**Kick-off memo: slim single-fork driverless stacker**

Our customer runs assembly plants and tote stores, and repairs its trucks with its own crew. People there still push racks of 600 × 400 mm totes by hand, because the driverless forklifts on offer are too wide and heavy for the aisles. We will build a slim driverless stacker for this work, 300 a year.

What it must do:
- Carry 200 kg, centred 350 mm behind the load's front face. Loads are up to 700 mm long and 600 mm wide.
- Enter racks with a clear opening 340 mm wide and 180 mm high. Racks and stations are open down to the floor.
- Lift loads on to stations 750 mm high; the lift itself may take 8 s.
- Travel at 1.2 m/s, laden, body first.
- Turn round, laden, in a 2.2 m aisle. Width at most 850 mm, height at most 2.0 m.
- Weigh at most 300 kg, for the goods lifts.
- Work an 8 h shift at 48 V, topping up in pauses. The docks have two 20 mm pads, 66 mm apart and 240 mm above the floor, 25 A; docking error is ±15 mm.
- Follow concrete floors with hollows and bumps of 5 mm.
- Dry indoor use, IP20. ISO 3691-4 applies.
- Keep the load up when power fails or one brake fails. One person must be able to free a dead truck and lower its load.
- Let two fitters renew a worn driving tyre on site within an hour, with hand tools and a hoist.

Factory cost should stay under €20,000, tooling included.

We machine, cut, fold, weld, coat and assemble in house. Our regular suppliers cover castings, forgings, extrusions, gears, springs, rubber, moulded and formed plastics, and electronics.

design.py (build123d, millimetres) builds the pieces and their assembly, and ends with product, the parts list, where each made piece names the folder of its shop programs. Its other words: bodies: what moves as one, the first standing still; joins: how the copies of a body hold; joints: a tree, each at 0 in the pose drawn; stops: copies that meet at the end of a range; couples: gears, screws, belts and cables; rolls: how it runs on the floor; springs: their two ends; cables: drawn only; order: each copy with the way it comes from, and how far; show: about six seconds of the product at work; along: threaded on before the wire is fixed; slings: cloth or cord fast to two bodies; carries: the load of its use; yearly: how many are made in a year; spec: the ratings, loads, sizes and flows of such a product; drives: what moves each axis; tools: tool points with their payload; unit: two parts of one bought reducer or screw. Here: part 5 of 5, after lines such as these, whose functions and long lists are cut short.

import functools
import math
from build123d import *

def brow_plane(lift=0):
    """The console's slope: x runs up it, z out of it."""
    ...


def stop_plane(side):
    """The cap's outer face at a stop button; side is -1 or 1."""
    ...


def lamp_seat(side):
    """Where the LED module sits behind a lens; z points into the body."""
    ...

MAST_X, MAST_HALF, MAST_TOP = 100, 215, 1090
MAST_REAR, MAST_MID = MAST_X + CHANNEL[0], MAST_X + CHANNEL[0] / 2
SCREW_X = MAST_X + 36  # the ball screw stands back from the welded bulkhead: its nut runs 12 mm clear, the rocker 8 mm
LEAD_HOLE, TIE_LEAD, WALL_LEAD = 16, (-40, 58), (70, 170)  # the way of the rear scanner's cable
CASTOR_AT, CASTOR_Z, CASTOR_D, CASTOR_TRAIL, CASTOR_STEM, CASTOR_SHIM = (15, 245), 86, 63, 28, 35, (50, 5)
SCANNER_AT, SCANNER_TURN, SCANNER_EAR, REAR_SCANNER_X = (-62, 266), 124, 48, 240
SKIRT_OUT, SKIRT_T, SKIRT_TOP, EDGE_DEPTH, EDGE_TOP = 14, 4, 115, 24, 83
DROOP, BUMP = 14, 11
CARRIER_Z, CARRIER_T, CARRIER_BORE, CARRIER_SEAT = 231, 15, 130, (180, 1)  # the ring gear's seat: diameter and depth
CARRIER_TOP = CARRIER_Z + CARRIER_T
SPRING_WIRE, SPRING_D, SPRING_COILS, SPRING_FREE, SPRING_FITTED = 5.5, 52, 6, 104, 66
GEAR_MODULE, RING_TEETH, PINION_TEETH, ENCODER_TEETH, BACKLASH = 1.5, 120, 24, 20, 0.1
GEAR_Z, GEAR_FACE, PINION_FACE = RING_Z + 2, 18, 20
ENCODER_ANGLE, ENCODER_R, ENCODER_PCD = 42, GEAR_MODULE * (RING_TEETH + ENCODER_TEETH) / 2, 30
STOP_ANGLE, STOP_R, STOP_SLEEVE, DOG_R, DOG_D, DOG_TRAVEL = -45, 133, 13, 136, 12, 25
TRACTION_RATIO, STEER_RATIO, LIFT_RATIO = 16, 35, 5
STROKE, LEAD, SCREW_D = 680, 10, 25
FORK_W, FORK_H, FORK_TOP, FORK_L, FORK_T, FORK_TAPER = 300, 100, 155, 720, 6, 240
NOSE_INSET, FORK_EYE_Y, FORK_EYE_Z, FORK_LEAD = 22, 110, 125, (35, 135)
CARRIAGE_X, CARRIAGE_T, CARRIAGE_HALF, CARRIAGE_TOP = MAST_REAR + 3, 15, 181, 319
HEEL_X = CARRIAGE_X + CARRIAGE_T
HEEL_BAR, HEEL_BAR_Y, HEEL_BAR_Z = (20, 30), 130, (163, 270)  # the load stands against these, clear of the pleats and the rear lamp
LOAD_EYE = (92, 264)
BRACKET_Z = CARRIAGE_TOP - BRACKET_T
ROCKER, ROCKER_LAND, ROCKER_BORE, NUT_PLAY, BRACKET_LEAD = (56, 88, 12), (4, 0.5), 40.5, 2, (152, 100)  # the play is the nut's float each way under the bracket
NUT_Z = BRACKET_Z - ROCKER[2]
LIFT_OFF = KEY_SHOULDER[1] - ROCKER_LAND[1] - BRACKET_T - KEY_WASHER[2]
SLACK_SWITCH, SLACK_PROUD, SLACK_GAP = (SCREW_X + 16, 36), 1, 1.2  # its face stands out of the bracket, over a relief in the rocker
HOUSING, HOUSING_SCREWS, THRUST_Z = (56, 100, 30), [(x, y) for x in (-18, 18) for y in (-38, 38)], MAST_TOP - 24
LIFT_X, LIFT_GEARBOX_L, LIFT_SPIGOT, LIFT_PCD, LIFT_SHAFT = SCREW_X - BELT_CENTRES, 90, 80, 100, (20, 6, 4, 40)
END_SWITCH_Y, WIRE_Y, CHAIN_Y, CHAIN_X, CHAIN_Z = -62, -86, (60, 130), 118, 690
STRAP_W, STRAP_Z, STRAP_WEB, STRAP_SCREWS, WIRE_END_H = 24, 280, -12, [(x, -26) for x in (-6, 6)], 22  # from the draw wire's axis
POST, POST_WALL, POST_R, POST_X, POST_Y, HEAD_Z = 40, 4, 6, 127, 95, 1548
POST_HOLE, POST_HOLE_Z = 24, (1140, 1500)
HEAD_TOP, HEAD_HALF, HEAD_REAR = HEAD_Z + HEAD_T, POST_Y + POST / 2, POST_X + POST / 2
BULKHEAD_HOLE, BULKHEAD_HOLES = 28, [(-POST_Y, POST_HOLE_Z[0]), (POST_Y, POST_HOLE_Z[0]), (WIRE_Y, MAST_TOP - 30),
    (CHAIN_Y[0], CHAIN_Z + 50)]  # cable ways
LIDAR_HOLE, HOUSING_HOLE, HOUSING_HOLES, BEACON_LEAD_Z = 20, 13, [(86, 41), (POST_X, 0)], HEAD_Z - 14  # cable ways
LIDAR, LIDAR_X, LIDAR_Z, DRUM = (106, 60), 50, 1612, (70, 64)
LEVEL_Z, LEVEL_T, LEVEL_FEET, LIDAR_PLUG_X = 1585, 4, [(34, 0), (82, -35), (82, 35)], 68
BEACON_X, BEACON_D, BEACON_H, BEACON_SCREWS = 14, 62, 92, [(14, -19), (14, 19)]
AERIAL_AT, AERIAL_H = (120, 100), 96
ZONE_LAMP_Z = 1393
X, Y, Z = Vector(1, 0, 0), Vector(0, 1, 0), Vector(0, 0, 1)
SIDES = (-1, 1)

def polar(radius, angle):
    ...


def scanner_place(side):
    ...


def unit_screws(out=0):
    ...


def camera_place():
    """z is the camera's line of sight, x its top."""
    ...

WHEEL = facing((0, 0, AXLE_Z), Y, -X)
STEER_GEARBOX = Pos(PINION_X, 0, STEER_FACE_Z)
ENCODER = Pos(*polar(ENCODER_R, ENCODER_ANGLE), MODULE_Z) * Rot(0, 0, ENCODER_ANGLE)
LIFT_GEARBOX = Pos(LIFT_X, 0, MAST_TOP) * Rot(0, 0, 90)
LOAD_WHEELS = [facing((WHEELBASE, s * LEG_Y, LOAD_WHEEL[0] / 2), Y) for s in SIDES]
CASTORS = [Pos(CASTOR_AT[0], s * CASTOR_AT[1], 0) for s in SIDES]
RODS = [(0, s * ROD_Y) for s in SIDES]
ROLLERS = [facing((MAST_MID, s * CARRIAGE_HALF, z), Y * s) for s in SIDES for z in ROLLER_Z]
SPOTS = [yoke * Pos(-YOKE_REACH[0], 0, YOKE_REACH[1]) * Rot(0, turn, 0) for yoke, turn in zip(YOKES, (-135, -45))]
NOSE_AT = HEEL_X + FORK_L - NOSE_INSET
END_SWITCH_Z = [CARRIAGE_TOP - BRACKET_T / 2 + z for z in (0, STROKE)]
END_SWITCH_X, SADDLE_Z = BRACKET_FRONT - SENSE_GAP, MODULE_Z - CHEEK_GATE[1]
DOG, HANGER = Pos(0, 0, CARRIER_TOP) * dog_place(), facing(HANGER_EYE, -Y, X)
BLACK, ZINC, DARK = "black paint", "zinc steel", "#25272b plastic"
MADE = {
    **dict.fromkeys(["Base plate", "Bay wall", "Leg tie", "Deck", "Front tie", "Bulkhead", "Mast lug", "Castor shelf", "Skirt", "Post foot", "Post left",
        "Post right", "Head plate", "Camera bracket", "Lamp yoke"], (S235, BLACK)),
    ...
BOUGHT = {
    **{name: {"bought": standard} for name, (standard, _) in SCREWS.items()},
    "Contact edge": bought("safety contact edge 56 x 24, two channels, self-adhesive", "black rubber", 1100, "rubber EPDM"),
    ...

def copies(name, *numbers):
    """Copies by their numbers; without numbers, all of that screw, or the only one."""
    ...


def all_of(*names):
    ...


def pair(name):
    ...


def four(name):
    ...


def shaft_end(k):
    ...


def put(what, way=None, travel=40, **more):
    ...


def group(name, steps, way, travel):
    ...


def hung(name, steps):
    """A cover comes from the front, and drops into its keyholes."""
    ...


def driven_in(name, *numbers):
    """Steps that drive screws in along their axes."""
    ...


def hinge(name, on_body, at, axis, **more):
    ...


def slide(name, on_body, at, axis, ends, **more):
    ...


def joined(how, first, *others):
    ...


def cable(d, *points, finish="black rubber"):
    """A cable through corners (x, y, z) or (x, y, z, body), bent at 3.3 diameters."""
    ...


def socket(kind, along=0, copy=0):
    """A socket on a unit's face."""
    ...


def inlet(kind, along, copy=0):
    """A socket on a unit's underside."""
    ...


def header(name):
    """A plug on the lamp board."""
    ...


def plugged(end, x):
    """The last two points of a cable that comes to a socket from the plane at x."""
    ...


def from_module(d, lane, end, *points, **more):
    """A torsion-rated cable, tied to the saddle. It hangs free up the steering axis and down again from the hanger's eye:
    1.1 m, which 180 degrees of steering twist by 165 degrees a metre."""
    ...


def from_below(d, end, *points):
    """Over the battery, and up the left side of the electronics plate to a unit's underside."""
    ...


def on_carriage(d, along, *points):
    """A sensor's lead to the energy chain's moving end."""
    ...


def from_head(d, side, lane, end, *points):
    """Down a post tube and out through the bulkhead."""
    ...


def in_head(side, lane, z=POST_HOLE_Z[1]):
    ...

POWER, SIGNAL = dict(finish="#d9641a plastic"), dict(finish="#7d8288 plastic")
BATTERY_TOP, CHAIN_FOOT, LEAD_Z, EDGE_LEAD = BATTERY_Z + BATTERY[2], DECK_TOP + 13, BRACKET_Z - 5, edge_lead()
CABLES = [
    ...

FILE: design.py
    from_module(4, (-10, 10), inlet("brake relay", -9.5), (-10, 70, 113), (-10, 70, 163)),
    from_module(6, (12, 8), socket("drive", 12, 1), (100, 42, 60), (100, 64, 60), (62, 64, 105), (12, 64, 164), **POWER),
    from_module(5, (4, 2), socket("drive", -12, 1), (114, 42, 60), (114, 72, 60), (62, 72, 112), (4, 72, 163), **SIGNAL),
    from_module(4, (-3, 16), inlet("safety", 26), (*polar(ENCODER_R, ENCODER_ANGLE), 145), (*polar(ENCODER_R, ENCODER_ANGLE), 124), (40, 82, 128),
        (-3, 82, 163), **SIGNAL),

    *[cable(d, (LIFT_X - 52, y, 896), (-34 - y, y, 896), *plugged(socket("drive", along, 2), -34 - y), **look)
        for d, y, along, look in ((8, 8, 12, POWER), (5, -4, -12, SIGNAL))],
    from_below(4, inlet("safety", -16), (END_SWITCH_X - 40, END_SWITCH_Y, END_SWITCH_Z[0]), (-2, END_SWITCH_Y, END_SWITCH_Z[0])),
    cable(4, (END_SWITCH_X - 40, END_SWITCH_Y, END_SWITCH_Z[1]), (-18, END_SWITCH_Y, END_SWITCH_Z[1]), *plugged(socket("safety", -24), -18), **SIGNAL),
    cable(4, (SCREW_X - 22, *BULKHEAD_HOLES[2]), (-22, *BULKHEAD_HOLES[2]), *plugged(socket("safety", -12), -22), **SIGNAL),
    cable(1, (SCREW_X, WIRE_Y, MAST_TOP - 58), (SCREW_X, WIRE_Y, STRAP_Z + WIRE_END_H, "carriage"), finish="steel"),  # the draw wire
    cable(10, (CHAIN_X, CHAIN_Y[0], CHAIN_Z), (CHAIN_X, CHAIN_Y[0], CHAIN_FOOT, "carriage"), (CHAIN_X, CHAIN_Y[1], CHAIN_FOOT, "carriage"),
        (CHAIN_X, CHAIN_Y[1], BRACKET_Z - 10, "carriage"), finish=DARK),
    # its lead from the safety controller, and the leads on the carriage
    cable(4, (CHAIN_X, CHAIN_Y[0], CHAIN_Z + 20), (CHAIN_X, CHAIN_Y[0], CHAIN_Z + 50), (85, CHAIN_Y[0], CHAIN_Z + 50), (85, CHAIN_Y[0], 875),
        (-22, CHAIN_Y[0], 875), *plugged(socket("safety", -18), -22), **SIGNAL),
    *[on_carriage(4, 4 * s, (NOSE_AT - 34, s * FORK_EYE_Y, FORK_EYE_Z), (NOSE_AT - 70, s * FORK_EYE_Y, FORK_EYE_Z),
        *((x, FORK_LEAD[0] + 6 * s, FORK_LEAD[1]) for x in (700, MAST_REAR)), (MAST_REAR, FORK_LEAD[0] + 6 * s, 200),
        (MAST_REAR, CHAIN_Y[1] + 4 * s, 270)) for s in SIDES],
    on_carriage(3, -10, (HEEL_X - 41, *LOAD_EYE), (131, *LOAD_EYE), (131, LOAD_EYE[0], LEAD_Z), (156, LOAD_EYE[0], LEAD_Z)),
    on_carriage(3, 10, (*SLACK_SWITCH, CARRIAGE_TOP + 14), (*SLACK_SWITCH, CARRIAGE_TOP + 25), (*BRACKET_LEAD, CARRIAGE_TOP + 25), (*BRACKET_LEAD, LEAD_Z - 2)),
    *[from_below(5, inlet("safety", -48 + 8 * k), *(tuple((scanner_place(s) * Pos(x, 20 * s, 18)).position) for x in (-40, -66)), (-52, s * 186, 160),
        (-52, s * 186, 270), (-50, s * 262, 310), (50, s * 262, 420)) for k, s in enumerate(SIDES)],
    from_below(5, inlet("safety", -32), (REAR_SCANNER_X - 40, -22, TIE_LEAD[1]), (188, -22, TIE_LEAD[1]), (174, *TIE_LEAD), (147, *TIE_LEAD),
        (146, -146, TIE_LEAD[1]), (146, -146, WALL_LEAD[1]), (WALL_LEAD[0], -146, WALL_LEAD[1]), (WALL_LEAD[0], -215, WALL_LEAD[1]), (42, -262, 190)),
    from_below(4, inlet("safety", -24), tuple((EDGE_LEAD * Pos(0, 0, -SKIRT_T)).position), tuple((EDGE_LEAD * Pos(0, 0, 15)).position),
        (79, -331, 112), (79, -190, 112), (79, -190, 190), (58, -262, 200)),

    from_head(6, -1, (4, -4), socket("radio", 10), (LIDAR_PLUG_X, -2, LIDAR_Z - 20), (LIDAR_PLUG_X, -2, POST_HOLE_Z[1] + 3),
        in_head(-1, -4, POST_HOLE_Z[1] + 3)),
    from_head(5, 1, (4, 4), socket("radio", -4), tuple((camera_place() * Pos(-10, 41, -29)).position), (*HOUSING_HOLES[0], 1407),
        (*HOUSING_HOLES[0], POST_HOLE_Z[1] - 4), in_head(1, 4, POST_HOLE_Z[1] - 4)),
    from_head(4, 1, (-4, -4), header("beacon"), (BEACON_X + BEACON_D / 2, 0, BEACON_LEAD_Z), (80, 0, BEACON_LEAD_Z), in_head(1, -4, POST_HOLE_Z[1] + 4)),
    from_head(3, -1, (-4, 5), header("floor lamps"), tuple((SPOTS[0] * Pos(0, 6, -22)).position), tuple((SPOTS[0] * Pos(0, 6, -36)).position), (-10, 12, 1570),
        (44, 12, 1570), (LIDAR_PLUG_X, 5, 1570), (LIDAR_PLUG_X, 5, 1530), in_head(-1, 5, POST_HOLE_Z[1] - 4)),
    from_head(3, 1, (-4, 4), header("floor lamps"), tuple((SPOTS[1] * Pos(0, 0, -22)).position), (POST_X + 1, 0, 1444), (POST_X, 0, 1480),
        (80, 30, POST_HOLE_Z[1] + 4), in_head(1, 4, POST_HOLE_Z[1] + 4)),
    *[from_head(3, s, (AERIAL_AT[0] - POST_X, s * (AERIAL_AT[1] - POST_Y)), socket("radio", -24 + 8 * s),
        (AERIAL_AT[0], s * AERIAL_AT[1], HEAD_TOP - 10)) for s in SIDES],
    *[from_head(3, s, (8, -4 * s), header("floor lamps"), (POST_X, s * (HEAD_HALF - 6), ZONE_LAMP_Z)) for s in SIDES],
]

UNIT_NUTS = copies("Unit nut", *range(1, len(unit_screws()) + 1))
FRAME_STEPS = [
    put("Base plate-1"), put("Leg tie-1", Z), put(pair("Leg"), X), put(pair("Bay wall"), Z), put(pair("Leg gusset"), Z, 160),
    put(pair("Mast channel"), Z), put("Mast lug-1", -Y),
    put("Mast lug-2", Y),
    put("Castor shelf-1", -Y), put("Castor shelf-2", Y), put(all_of("Deck", "Front tie"), Z), put("Bulkhead-1", Z, 1060), put("Skirt-1", -X, 270),
    put("Skirt bush-1", Plane(EDGE_LEAD).z_dir, 8), put("Contact edge-1", -X, 290), put(four("Bulkhead grommet"), -X, 12),
]
WHEEL_STEPS = [step for k, s in enumerate(SIDES, 1) for step in (
    *group(f"load wheel {k}", [put(f"Load hub-{k}"), put(f"Load tyre-{k}", Y, 60),
                               *(put([f"Load bearing inner-{n}", f"Load bearing outer-{n}"], Y * e, 15) for n, e in zip((2 * k - 1, 2 * k), SIDES)),
                               *(put(f"Axle spacer-{n}", Y * e, 10) for n, e in zip((2 * k - 1, 2 * k), SIDES))], X, 100),
    put(f"Load axle-{k}", Y * s, 80), put(f"Circlip-{2 * k - 1}", -Y, 8), put(f"Circlip-{2 * k}", Y, 8),
    put(f"Guide rod-{k}", Z, 20), *driven_in("Rod screw", k),
    *group(f"castor {k}", [put([f"Castor stem-{k}", f"Castor fork-{k}", f"Castor wheel-{k}"]), put(f"Castor shim-{k}", Z)], -Z, 130),
    put(f"Castor washer-{k}", Z, 30), put(f"Castor nut-{k}", Z, 30))]
# With the carrier on its lower stop, the caps' screws reach the rods over the free springs.
CARRIER_STEPS = [
    *group("drive carrier", [put("Drive carrier-1"), put(pair("Carrier guide"), -Z), *driven_in("Guide screw"), put("Stop dog-1", -Z, 20),
        put("Shaft end washer-3", Z), *driven_in("Shaft end screw", 3)], Z, 150),
    put(pair("Drive spring"), Z, 20), put(pair("Spring cap"), Z, 70), *driven_in("Spring cap screw"),
]
MODULE_STEPS = [
    put(pair("Hub reducer spindle") + all_of("Hub reducer output", "Hub reducer sun")),
    *group("drive wheel", [put("Wheel rim-1"), put("Drive tyre-1", Y, 55)], Y, 70), *driven_in("Rim screw"),
    put("Wheel cheek-1", -Y), *driven_in("Spindle screw", *range(1, 7)), put(pair("Cheek dowel"), Z, 15), put("Wheel cheek-2", Y, 45),
    put("Cable saddle-1", Z), *driven_in("Saddle screw"),
    *group("steering gear", [
        put("Module plate-1"), put(all_of("Steering gearbox", "Steering gearbox output", "Steering gearbox input"), -Z), *driven_in("Steering gearbox screw"),
        put(all_of("Steering motor", "Steering rotor"), -Z), *driven_in("Steering motor screw"), put("Pinion spacer-1", Z, 35),
        put("Steering pinion-1", Z, 25), put("Shaft end washer-1", Z), *driven_in("Shaft end screw", 1),
        put(all_of("Steering encoder", "Steering encoder shaft"), -Z), *driven_in("Encoder screw"), put("Encoder pinion-1", Z, 25),
        *driven_in("Encoder set screw"), put("Stop sleeve-1", Z), *driven_in("Stop pin")], Z, 170),
    *driven_in("Cheek screw"), *driven_in("Spindle screw", *range(7, 13)),
    put(all_of("Traction motor", "Traction rotor"), -Y), put(all_of("Brake", "Brake disc"), Y), *driven_in("Flange screw"),
    *group("slewing ring", [put(all_of("Slewing ring inner", "Slewing ring outer")), put("Ring gear-1", Z), *driven_in("Outer ring screw")], Z, 40),
    *driven_in("Inner ring screw"),
]
CARRIAGE_STEPS = [
    put("Carriage plate-1"), put("Nut bracket-1", -X), put("Roller plate-1", -Y), put("Roller plate-2", Y), put("Fork-1", X), put("Fork nose-1", X),
    put(pair("Heel bar"), X), put(pair("Stop pad"), -Z), put(copies("Stop pad", 3, 4), Z),
    *(put(copies(name, *numbers), Y * s, 30) for name in ("Roller stud", "Roller") for numbers, s in zip(((1, 2), (3, 4)), SIDES)),
    put(pair("Tip sensor") + ["Load sensor-1"], -X, 18), put("Chain end-1", -Z), *driven_in("Chain end screw"), put("Slack switch-1", Z, 20),
    *group("ball screw", [put(all_of("Ball screw", "Ball nut")), put("Nut rocker-1", Z, 900), put(pair("Ball nut screw"), -Z, 25),
        put(all_of("Foot bearing inner", "Foot bearing outer"), -Z, 15)], -Z, 900),
    put(pair("Key washer"), Z), put(pair("Rocker key"), Z, 45),
]
LIFT_STEPS = [
    put("Bay guard-1", X), *driven_in("Guard screw"), put("Chain anchor-1", X), *driven_in("Chain anchor screw"),
    put(pair("Buffer"), Z, 15), put("Foot housing-1", Z), put(pair("Foot housing washer"), Z), *driven_in("Foot housing screw"),
    put("Safety scanner-3", Z), *driven_in("Scanner screw", 5, 6), *group("carriage", CARRIAGE_STEPS, Z, 1130),
    *group("thrust bearing", [put("Thrust housing-1"), *(put([f"Thrust bearing inner-{k}", f"Thrust bearing outer-{k}"], Z, 30) for k in (1, 2))], Z, 120),
    put("Lock nut-1", Z, 90),
    *group("crosshead", [put("Crosshead-1"), put(copies("Buffer", 3, 4), -Z, 15), put("Draw-wire encoder-1", -Z), *driven_in("Draw-wire screw")], Z, 150),
    put(four("Crosshead washer"), Z), *driven_in("Crosshead screw"),
    *group("wire strap", [put("Wire strap-1"), put("Wire end-1", Z, 15), put("Wire end nut-1", -Z, 10)], Z, 55), *driven_in("Strap screw"),
    *group("lift motor", [put(all_of("Lift gearbox", "Lift gearbox output", "Lift gearbox input")), put(all_of("Lift motor", "Lift rotor"), -Z),
        *driven_in("Lift motor screw")], -Z, 45),
    put(four("Lift gearbox washer"), Z), *driven_in("Lift gearbox screw"), put("Pulley spacer-1", Z),
    *group("belt drive", [put(all_of("Motor pulley", "Screw pulley")), put("Belt-1", in_place="wound")], Z, 65),
    put("Shaft end washer-2", Z), *driven_in("Shaft end screw", 2), put(pair("Bridge spacer"), Z), put("Brake bridge-1", Z, 50), *driven_in("Bridge screw"),
    put(all_of("Screw brake", "Screw brake hub"), Z, 50), *driven_in("Screw brake screw"), put("Hub circlip-1", Z, 25), put(pair("Lift end switch"), -X, 10),
]
ELECTRIC_STEPS = [
    put(pair("Safety scanner"), Z), *driven_in("Scanner screw", 1, 2, 3, 4),
    put("Braking resistor-1", Y, 220), *driven_in("Resistor screw"), put(all_of("Speaker", "Braking chopper"), -X, 20), *driven_in("Wall unit screw"),
    put("Battery tray-1", Z, 100), *driven_in("Tray screw"), put("Battery-1", -X, 170), *driven_in("Battery screw"),
    *group("cable hanger", [put("Cable hanger-1"), put("Hanger grommet-1", -Y, 8)], -X, 40), *driven_in("Hanger screw"),
    *group("electronics", [put("Electronics plate-1"), put(UNIT_NUTS, X, 10), put(four("Standoff"), X, 15), put("Lamp board-1", -X), *driven_in("Board screw"),
                           put(copies("Servo drive", 1, 2, 3) + copies("Brake relay", 1, 2, 3) + pair("Contactor") + all_of("Converter", "Main fuse", "Converter fuse",
                               "Minus block", "Precharge relay", "Computer", "Safety controller", "Network switch"), -X), *driven_in("Unit screw")], -X, 220),
    *driven_in("Panel screw"),
]
HEAD_STEPS = [
    put("Head plate-1"), put(all_of("Post left", "Post right"), -Z), put(pair("Post foot"), -Z), put("Head grommet-1", Z, 12),
    put(four("Post grommet"), -X, 10),
    *group("head housing", [put("Head housing-1"), put(four("Housing nut"), Z, 10), put(pair("Housing grommet"), -Z, 8),
        put("Housing grommet-3", -X, 8), put("Camera bracket-1", -Z), put("Lamp yoke-2", -Z), *driven_in("Bracket screw", 3, 4, 5, 6)], -X, 170),
    *driven_in("Head screw"),
    put("Lamp yoke-1", Z), *driven_in("Bracket screw", 1, 2), put(all_of("Beacon base", "Beacon lens"), -X, 60), *driven_in("Beacon screw"),
    put("Levelling spacer-1", Z),
    *group("lidar bracket", [put("Lidar bracket-1"), *driven_in("Levelling screw"), put(pair("Levelling nut"), -Z, 45),
        put(copies("Levelling nut", 3, 4), -Z, 15)], Z, 20), *driven_in("Pivot screw"),
    put(all_of("Lidar base", "Lidar window", "Lidar lid"), Z, 70), *driven_in("Lidar screw"),
    put(pair("Aerial"), Z, 15), put("Spot lamp-1", -X, 60), put("Spot lamp-2", X, 60), *driven_in("Spot lamp screw"), put("Depth camera-1", -X, 110),
    *driven_in("Camera screw"), put("Zone lamp-1", -Y, 10), put("Zone lamp-2", Y, 10),
]
COVER_STEPS = [
    *group("charging plate", [put("Charging block-1"), put(pair("Charging contact"), -X), *driven_in("Contact screw"), *driven_in("Terminal screw"),
                              *(put(pair(name), X, 35) for name in ("Terminal sleeve", "Cable lug", "Terminal washer", "Terminal nut"))], -X, 40),
    *driven_in("Charging block screw"),
    *group("lower band", [put("Lower band-1"), put(four("Band nut"), -X, 10)], -X, 270), *driven_in("Band screw"),
    *(step for k, s, devices in zip((1, 2), SIDES, (all_of("Key switch", "Service socket"), all_of("Isolator", "Release switch")))
      for step in group(f"side strip {k}", [put(f"Side strip-{k}"), put(devices, Y * s, 50), put(copies("Panel nut", k + 2, k + 4), Y * -s, 55)], Y * s, 90)),
    *driven_in("Strip screw"),
    *hung("shell", [put("Shell-1"), *(put(name, lamp_seat(s).z_dir, 130)
        for s, names in zip(SIDES, (("Lens left-1", "Corner lamp-1"), ("Lens right-1", "Corner lamp-2"))) for name in names),
                     put(four("Cover block"), X), put(four("Cover insert"), X, 12), put(pair("Cover stud"), X, 12)]),
    *hung("cap", [put("Cap-1"), put(copies("Cover block", 5, 6, 7, 8), X), put(copies("Cover insert", 5, 6, 7, 8), X, 12),
        put(copies("Cover stud", 3, 4), X, 12), put("Touch screen-1", brow_plane().z_dir),
                   put(pair("Screen clamp"), -Y, 5), put(copies("Screen clamp", 3, 4), Y, 5),
                   *(step for k, s in enumerate(SIDES, 1) for step in (put(f"Stop button-{k}", stop_plane(s).z_dir, 50),
                       put(f"Panel nut-{k}", -stop_plane(s).z_dir, 55)))]),
    *driven_in("Cover screw"),
]
WHEEL_AT, PINION_AT, LIFT_AT = WHEEL.position, STEER_GEARBOX.position, LIFT_GEARBOX.position

product = {
    "name": "Slim single-fork driverless stacker",
    "yearly": 300,
    "pieces": {**{name: {"folder": name.lower().replace(" ", "_"), "material": material, "finish": finish}
        for name, (material, finish) in MADE.items()}, **BOUGHT},
    "bodies": {
        "frame": ["Base plate-1"],
        "suspension": pair("Carrier guide") + all_of("Drive carrier", "Guide screw", "Ring gear", "Slewing ring outer", "Outer ring screw", "Carrier screw",
            "Cable guide", "Grommet"),
        "steering": [*pair("Wheel cheek"), *pair("Cheek dowel"), *pair("Hub reducer spindle"),
                     *all_of("Module plate", "Traction motor", "Brake", "Slewing ring inner", "Steering gearbox", "Steering motor",
                         "Steering encoder", "Cable saddle", "Saddle screw", "Stop sleeve", "Stop pin",
                             "Spindle screw", "Flange screw", "Cheek screw", "Steering gearbox screw", "Steering motor screw", "Encoder screw",
                             "Inner ring screw")],
        "traction": all_of("Wheel rim", "Drive tyre", "Hub reducer output", "Rim screw"),
        "traction rotor": all_of("Traction rotor", "Hub reducer sun", "Brake disc"),
        "steering pinion": all_of("Steering pinion", "Pinion spacer", "Steering gearbox output") + shaft_end(1),
        "steering rotor": all_of("Steering rotor", "Steering gearbox input"),
        "encoder pinion": all_of("Encoder pinion", "Steering encoder shaft", "Encoder set screw"),
        "stop dog": ["Stop dog-1"] + shaft_end(3),
        "lift": all_of("Ball nut", "Nut rocker") + pair("Ball nut screw") + pair("Rocker key"),
        "carriage": [*all_of("Carriage plate", "Nut bracket", "Fork", "Fork nose", "Load sensor", "Slack switch", "Chain end", "Chain end screw"),
            *pair("Key washer"), *pair("Roller plate"), *pair("Heel bar"), *four("Stop pad"), *four("Roller stud"), *pair("Tip sensor"),
            *all_of("Wire strap", "Strap screw", "Wire end", "Wire end nut"), *copies("Pleat screw", 3, 4, 5)],
        "lift screw": all_of("Ball screw", "Foot bearing inner", "Lock nut", "Screw pulley", "Screw brake hub", "Hub circlip") + pair("Thrust bearing inner"),
        "lift pulley": all_of("Lift gearbox output", "Pulley spacer", "Motor pulley") + shaft_end(2),
        "lift rotor": all_of("Lift rotor", "Lift gearbox input"),
        **{f"roller {k}": [f"Roller-{k}"] for k in (1, 2, 3, 4)},
        **{f"load wheel {k}": [f"Load hub-{k}", f"Load tyre-{k}", *copies("Load bearing outer", 2 * k - 1, 2 * k)] for k in (1, 2)},
        **{f"castor {k}": [f"Castor fork-{k}"] for k in (1, 2)},
        **{f"castor wheel {k}": [f"Castor wheel-{k}"] for k in (1, 2)},
    },
    "joins": [
        # MIG fillet welds
        *joined("weld", "Base plate-1", "Leg tie-1", "Bulkhead-1", "Skirt-1", *pair("Bay wall"), *pair("Mast channel"), *pair("Leg")),
        *joined("weld", "Leg tie-1", *pair("Leg"), *pair("Leg gusset"), *pair("Bay wall"), *pair("Mast channel")),
        *joined("weld", "Deck-1", *pair("Bay wall")), *joined("weld", "Front tie-1", *pair("Bay wall")),
        *joined("weld", "Bulkhead-1", "Deck-1", "Skirt-1", *pair("Mast channel"), *pair("Castor shelf")),
        *[[f"{a}-{k}", f"{b}-{k}", "weld"] for k in (1, 2) for a, b in (("Mast lug", "Mast channel"), ("Castor shelf", "Bay wall"), ("Leg gusset", "Bay wall"))],
        *joined("weld", "Carriage plate-1", "Fork-1", "Nut bracket-1", *pair("Roller plate"), *pair("Heel bar"), *pair("Stop pad")),
        *[[f"Stop pad-{k + 2}", f"Roller plate-{k}", "weld"] for k in (1, 2)],
        *joined("weld", "Nut bracket-1", *pair("Roller plate")), ["Fork-1", "Fork nose-1", "weld"],
        *joined("weld", "Post left-1", "Head plate-1", "Post foot-1"), *joined("weld", "Post right-1", "Head plate-1", "Post foot-2"),
        *[[f"Roller stud-{k}", f"Roller plate-{(k + 1) // 2}", "weld"] for k in (1, 2, 3, 4)],  # plug welds, with the rollers off their studs
        ["Contact edge-1", "Skirt-1", "glue"], ["Skirt bush-1", "Skirt-1", "press"],
        ["Drive tyre-1", "Wheel rim-1", "overmould"], *[[f"Load tyre-{k}", f"Load hub-{k}", "overmould"] for k in (1, 2)],
        *[[f"Load bearing outer-{k}", f"Load hub-{(k + 1) // 2}", "press"] for k in (1, 2, 3, 4)],
        *[[f"Circlip-{k}", f"Load axle-{(k + 1) // 2}", "snap"] for k in (1, 2, 3, 4)], ["Hub circlip-1", "Ball screw-1", "snap"],
        *joined("press", "Wheel cheek-1", *pair("Cheek dowel")),
        ["Foot bearing inner-1", "Ball screw-1", "press"], *joined("press", "Electronics plate-1", *four("Standoff"), *UNIT_NUTS),
        *joined("press", "Hood-1", *pair("Hood nut")), *joined("press", "Lower band-1", *four("Band nut")),
        *joined("press", "Head housing-1", *four("Housing nut")),
        *[[f"Cover block-{k}", f"Cover insert-{k}", "overmould"] for k in range(1, 9)],
        *joined("glue", "Shell-1", *four("Cover block"), "Lens left-1", "Lens right-1"), *joined("glue", "Cap-1", *copies("Cover block", 5, 6, 7, 8)),
        ["Corner lamp-1", "Lens left-1", "glue"], ["Corner lamp-2", "Lens right-1", "glue"],  # with silicone, which peels off for a new lamp
        ["Nut rocker-1", "Ball nut-1", "rests"],
        *joined("clamp", "Touch screen-1", *four("Screen clamp")),
    ],
    "joints": [
        slide("suspension", "frame", [0, 0, CARRIER_Z], Z, [-DROOP, BUMP], holds_by="load"),
        hinge("steering", "suspension", [0, 0, GEAR_Z], Z, range=[-180, 180]),
        hinge("traction", "steering", WHEEL_AT, Y), hinge("traction rotor", "steering", WHEEL_AT, Y),
        hinge("steering pinion", "steering", PINION_AT, Z), hinge("steering rotor", "steering", PINION_AT, Z),
        hinge("encoder pinion", "steering", ENCODER.position, Z),
        slide("stop dog", "suspension", DOG.position, Plane(DOG).y_dir, [-DOG_TRAVEL, DOG_TRAVEL]),
        slide("lift", "frame", [SCREW_X, 0, NUT_Z], Z, [0, STROKE]), slide("carriage", "lift", [SCREW_X, 0, BRACKET_Z], Z, [0, LIFT_OFF], holds_by="load"),
        hinge("lift screw", "frame", [SCREW_X, 0, THRUST_Z], Z), hinge("lift pulley", "frame", LIFT_AT, Z), hinge("lift rotor", "frame", LIFT_AT, Z),
        *[hinge(f"roller {k}", "carriage", (p * Pos(0, 0, 16)).position, Y) for k, p in enumerate(ROLLERS, 1)],
        *[hinge(f"load wheel {k}", "frame", p.position, Y) for k, p in enumerate(LOAD_WHEELS, 1)],
        *[hinge(f"castor {k}", "frame", p.position + Z * (CASTOR_Z - 12), Z) for k, p in enumerate(CASTORS, 1)],
        *[hinge(f"castor wheel {k}", f"castor {k}", p.position + Vector(CASTOR_TRAIL, 0, CASTOR_D / 2), Y) for k, p in enumerate(CASTORS, 1)],
    ],
    "stops": [
        {"joint": "lift", "at": 0, "between": ["Stop pad-1", "Buffer-1"]}, {"joint": "lift", "at": STROKE, "between": ["Stop pad-3", "Buffer-3"]},
        {"joint": "carriage", "at": 0, "between": ["Nut bracket-1", "Nut rocker-1"]},
        {"joint": "carriage", "at": LIFT_OFF, "between": ["Rocker key-1", "Key washer-1"]},
        *[{"joint": "stop dog", "at": s * DOG_TRAVEL, "between": ["Stop dog-1", "Drive carrier-1"]} for s in SIDES],
        {"joint": "suspension", "at": -DROOP, "between": ["Drive carrier-1", "Bay wall-1"]},
        {"joint": "suspension", "at": BUMP, "between": ["Drive carrier-1", "Spring cap-1"]},
    ],
    "springs": [{"copy": f"Drive spring-{k}", "from": ["suspension", [x, y, CARRIER_TOP]], "to": ["frame", [x, y, CARRIER_TOP + SPRING_FITTED]]}
        for k, (x, y) in enumerate(RODS, 1)],
    "couples": [
        {"follows": "traction rotor", "drive": "traction", "ratio": TRACTION_RATIO, "between": ["Hub reducer sun-1", "Hub reducer output-1"], "unit": True},
        {"follows": "steering pinion", "drive": "steering", "ratio": RING_TEETH / PINION_TEETH, "between": ["Steering pinion-1", "Ring gear-1"]},
        {"follows": "encoder pinion", "drive": "steering", "ratio": RING_TEETH / ENCODER_TEETH, "between": ["Encoder pinion-1", "Ring gear-1"]},
        {"follows": "steering rotor", "drive": "steering pinion", "ratio": STEER_RATIO,
            "between": ["Steering gearbox input-1", "Steering gearbox output-1"], "unit": True},
        {"follows": "lift screw", "drive": "lift", "ratio": -360 / LEAD, "between": ["Ball screw-1", "Ball nut-1"], "unit": True},
        {"follows": "lift pulley", "drive": "lift screw", "between": ["Motor pulley-1", "Screw pulley-1"], "belt": "Belt-1"},
        {"follows": "lift rotor", "drive": "lift pulley", "ratio": LIFT_RATIO, "between": ["Lift gearbox input-1", "Lift gearbox output-1"], "unit": True},
    ],
    # rated: motor torque x ratio x efficiency; peak: where the drive limits the current, to what gearing and mast bear
    "drives": [
        {"joint": "traction", "by": ["Traction motor-1", "Traction rotor-1"], "rated": 34, "peak": 60, "speed": 1125, "brake": True},
        {"joint": "steering", "by": ["Steering motor-1", "Steering rotor-1"], "rated": 190, "peak": 300, "speed": 103},
        {"joint": "lift", "by": ["Lift motor-1", "Lift rotor-1"], "rated": 6000, "peak": 8000, "speed": 100, "brake": True},
    ],
    "tools": [{"on": "Fork-1", "at": [HEEL_X + (HEEL_BAR[0] + FORK_L) / 2, 0, FORK_TOP], "payload_kg": 200}],
    "carries": [{"on": ["Fork-1"], "newtons": 1962}],
    "rolls": {"along": [-1, 0, 0], "wheels": [["traction", "Drive tyre-1"], *([f"load wheel {k}", f"Load tyre-{k}"] for k in (1, 2)),
        *([f"castor wheel {k}", f"Castor wheel-{k}"] for k in (1, 2))]},
    "slings": [["Pleated cover-1", "frame", "carriage"]],
    "cables": CABLES,
    # Tyres and cover blocks are moulded on to hubs and inserts, not pushed on, and the weldments are coated before anything is fitted to them
    "order": [
        *FRAME_STEPS, *WHEEL_STEPS, *CARRIER_STEPS,
        *group("drive module", MODULE_STEPS, -Z, 220),
        *group("cable guide", [put("Cable guide-1"), put("Grommet-1", Z, 10)], Z, 20), *driven_in("Carrier screw"),
        *LIFT_STEPS, *ELECTRIC_STEPS, *group("post", HEAD_STEPS, X, 170), *driven_in("Post screw"),
        *group("hood", [put("Hood-1"), put(pair("Hood nut"), -X, 10)], X, 70), *driven_in("Hood screw"),
        *group("brake cover", [put("Brake cover-1"), put("Crank plug-1", Z, 8)], Z, 60), *driven_in("Brake cover screw"), put("Pleated cover-1", X, 30), *driven_in("Pleat screw"), *COVER_STEPS,
    ],
    "show": [
        {"move": {"roll": -400}, "seconds": 0.8}, {"move": {"lift": 60}, "seconds": 0.4}, {"move": {"roll": 300}, "seconds": 1},
        {"move": {"lift": STROKE}, "seconds": 1.3}, {"light": True, "seconds": 0.3}, {"move": {"lift": 0, "steering": 170}, "seconds": 1.3},
        {"move": {"steering": 0}, "seconds": 0.6}, {"move": {"roll": 0}, "seconds": 0.6},
    ],
    "spec": {"grams": 230000, "volts": 48, "run_hours": 8, "ip": 20},
}
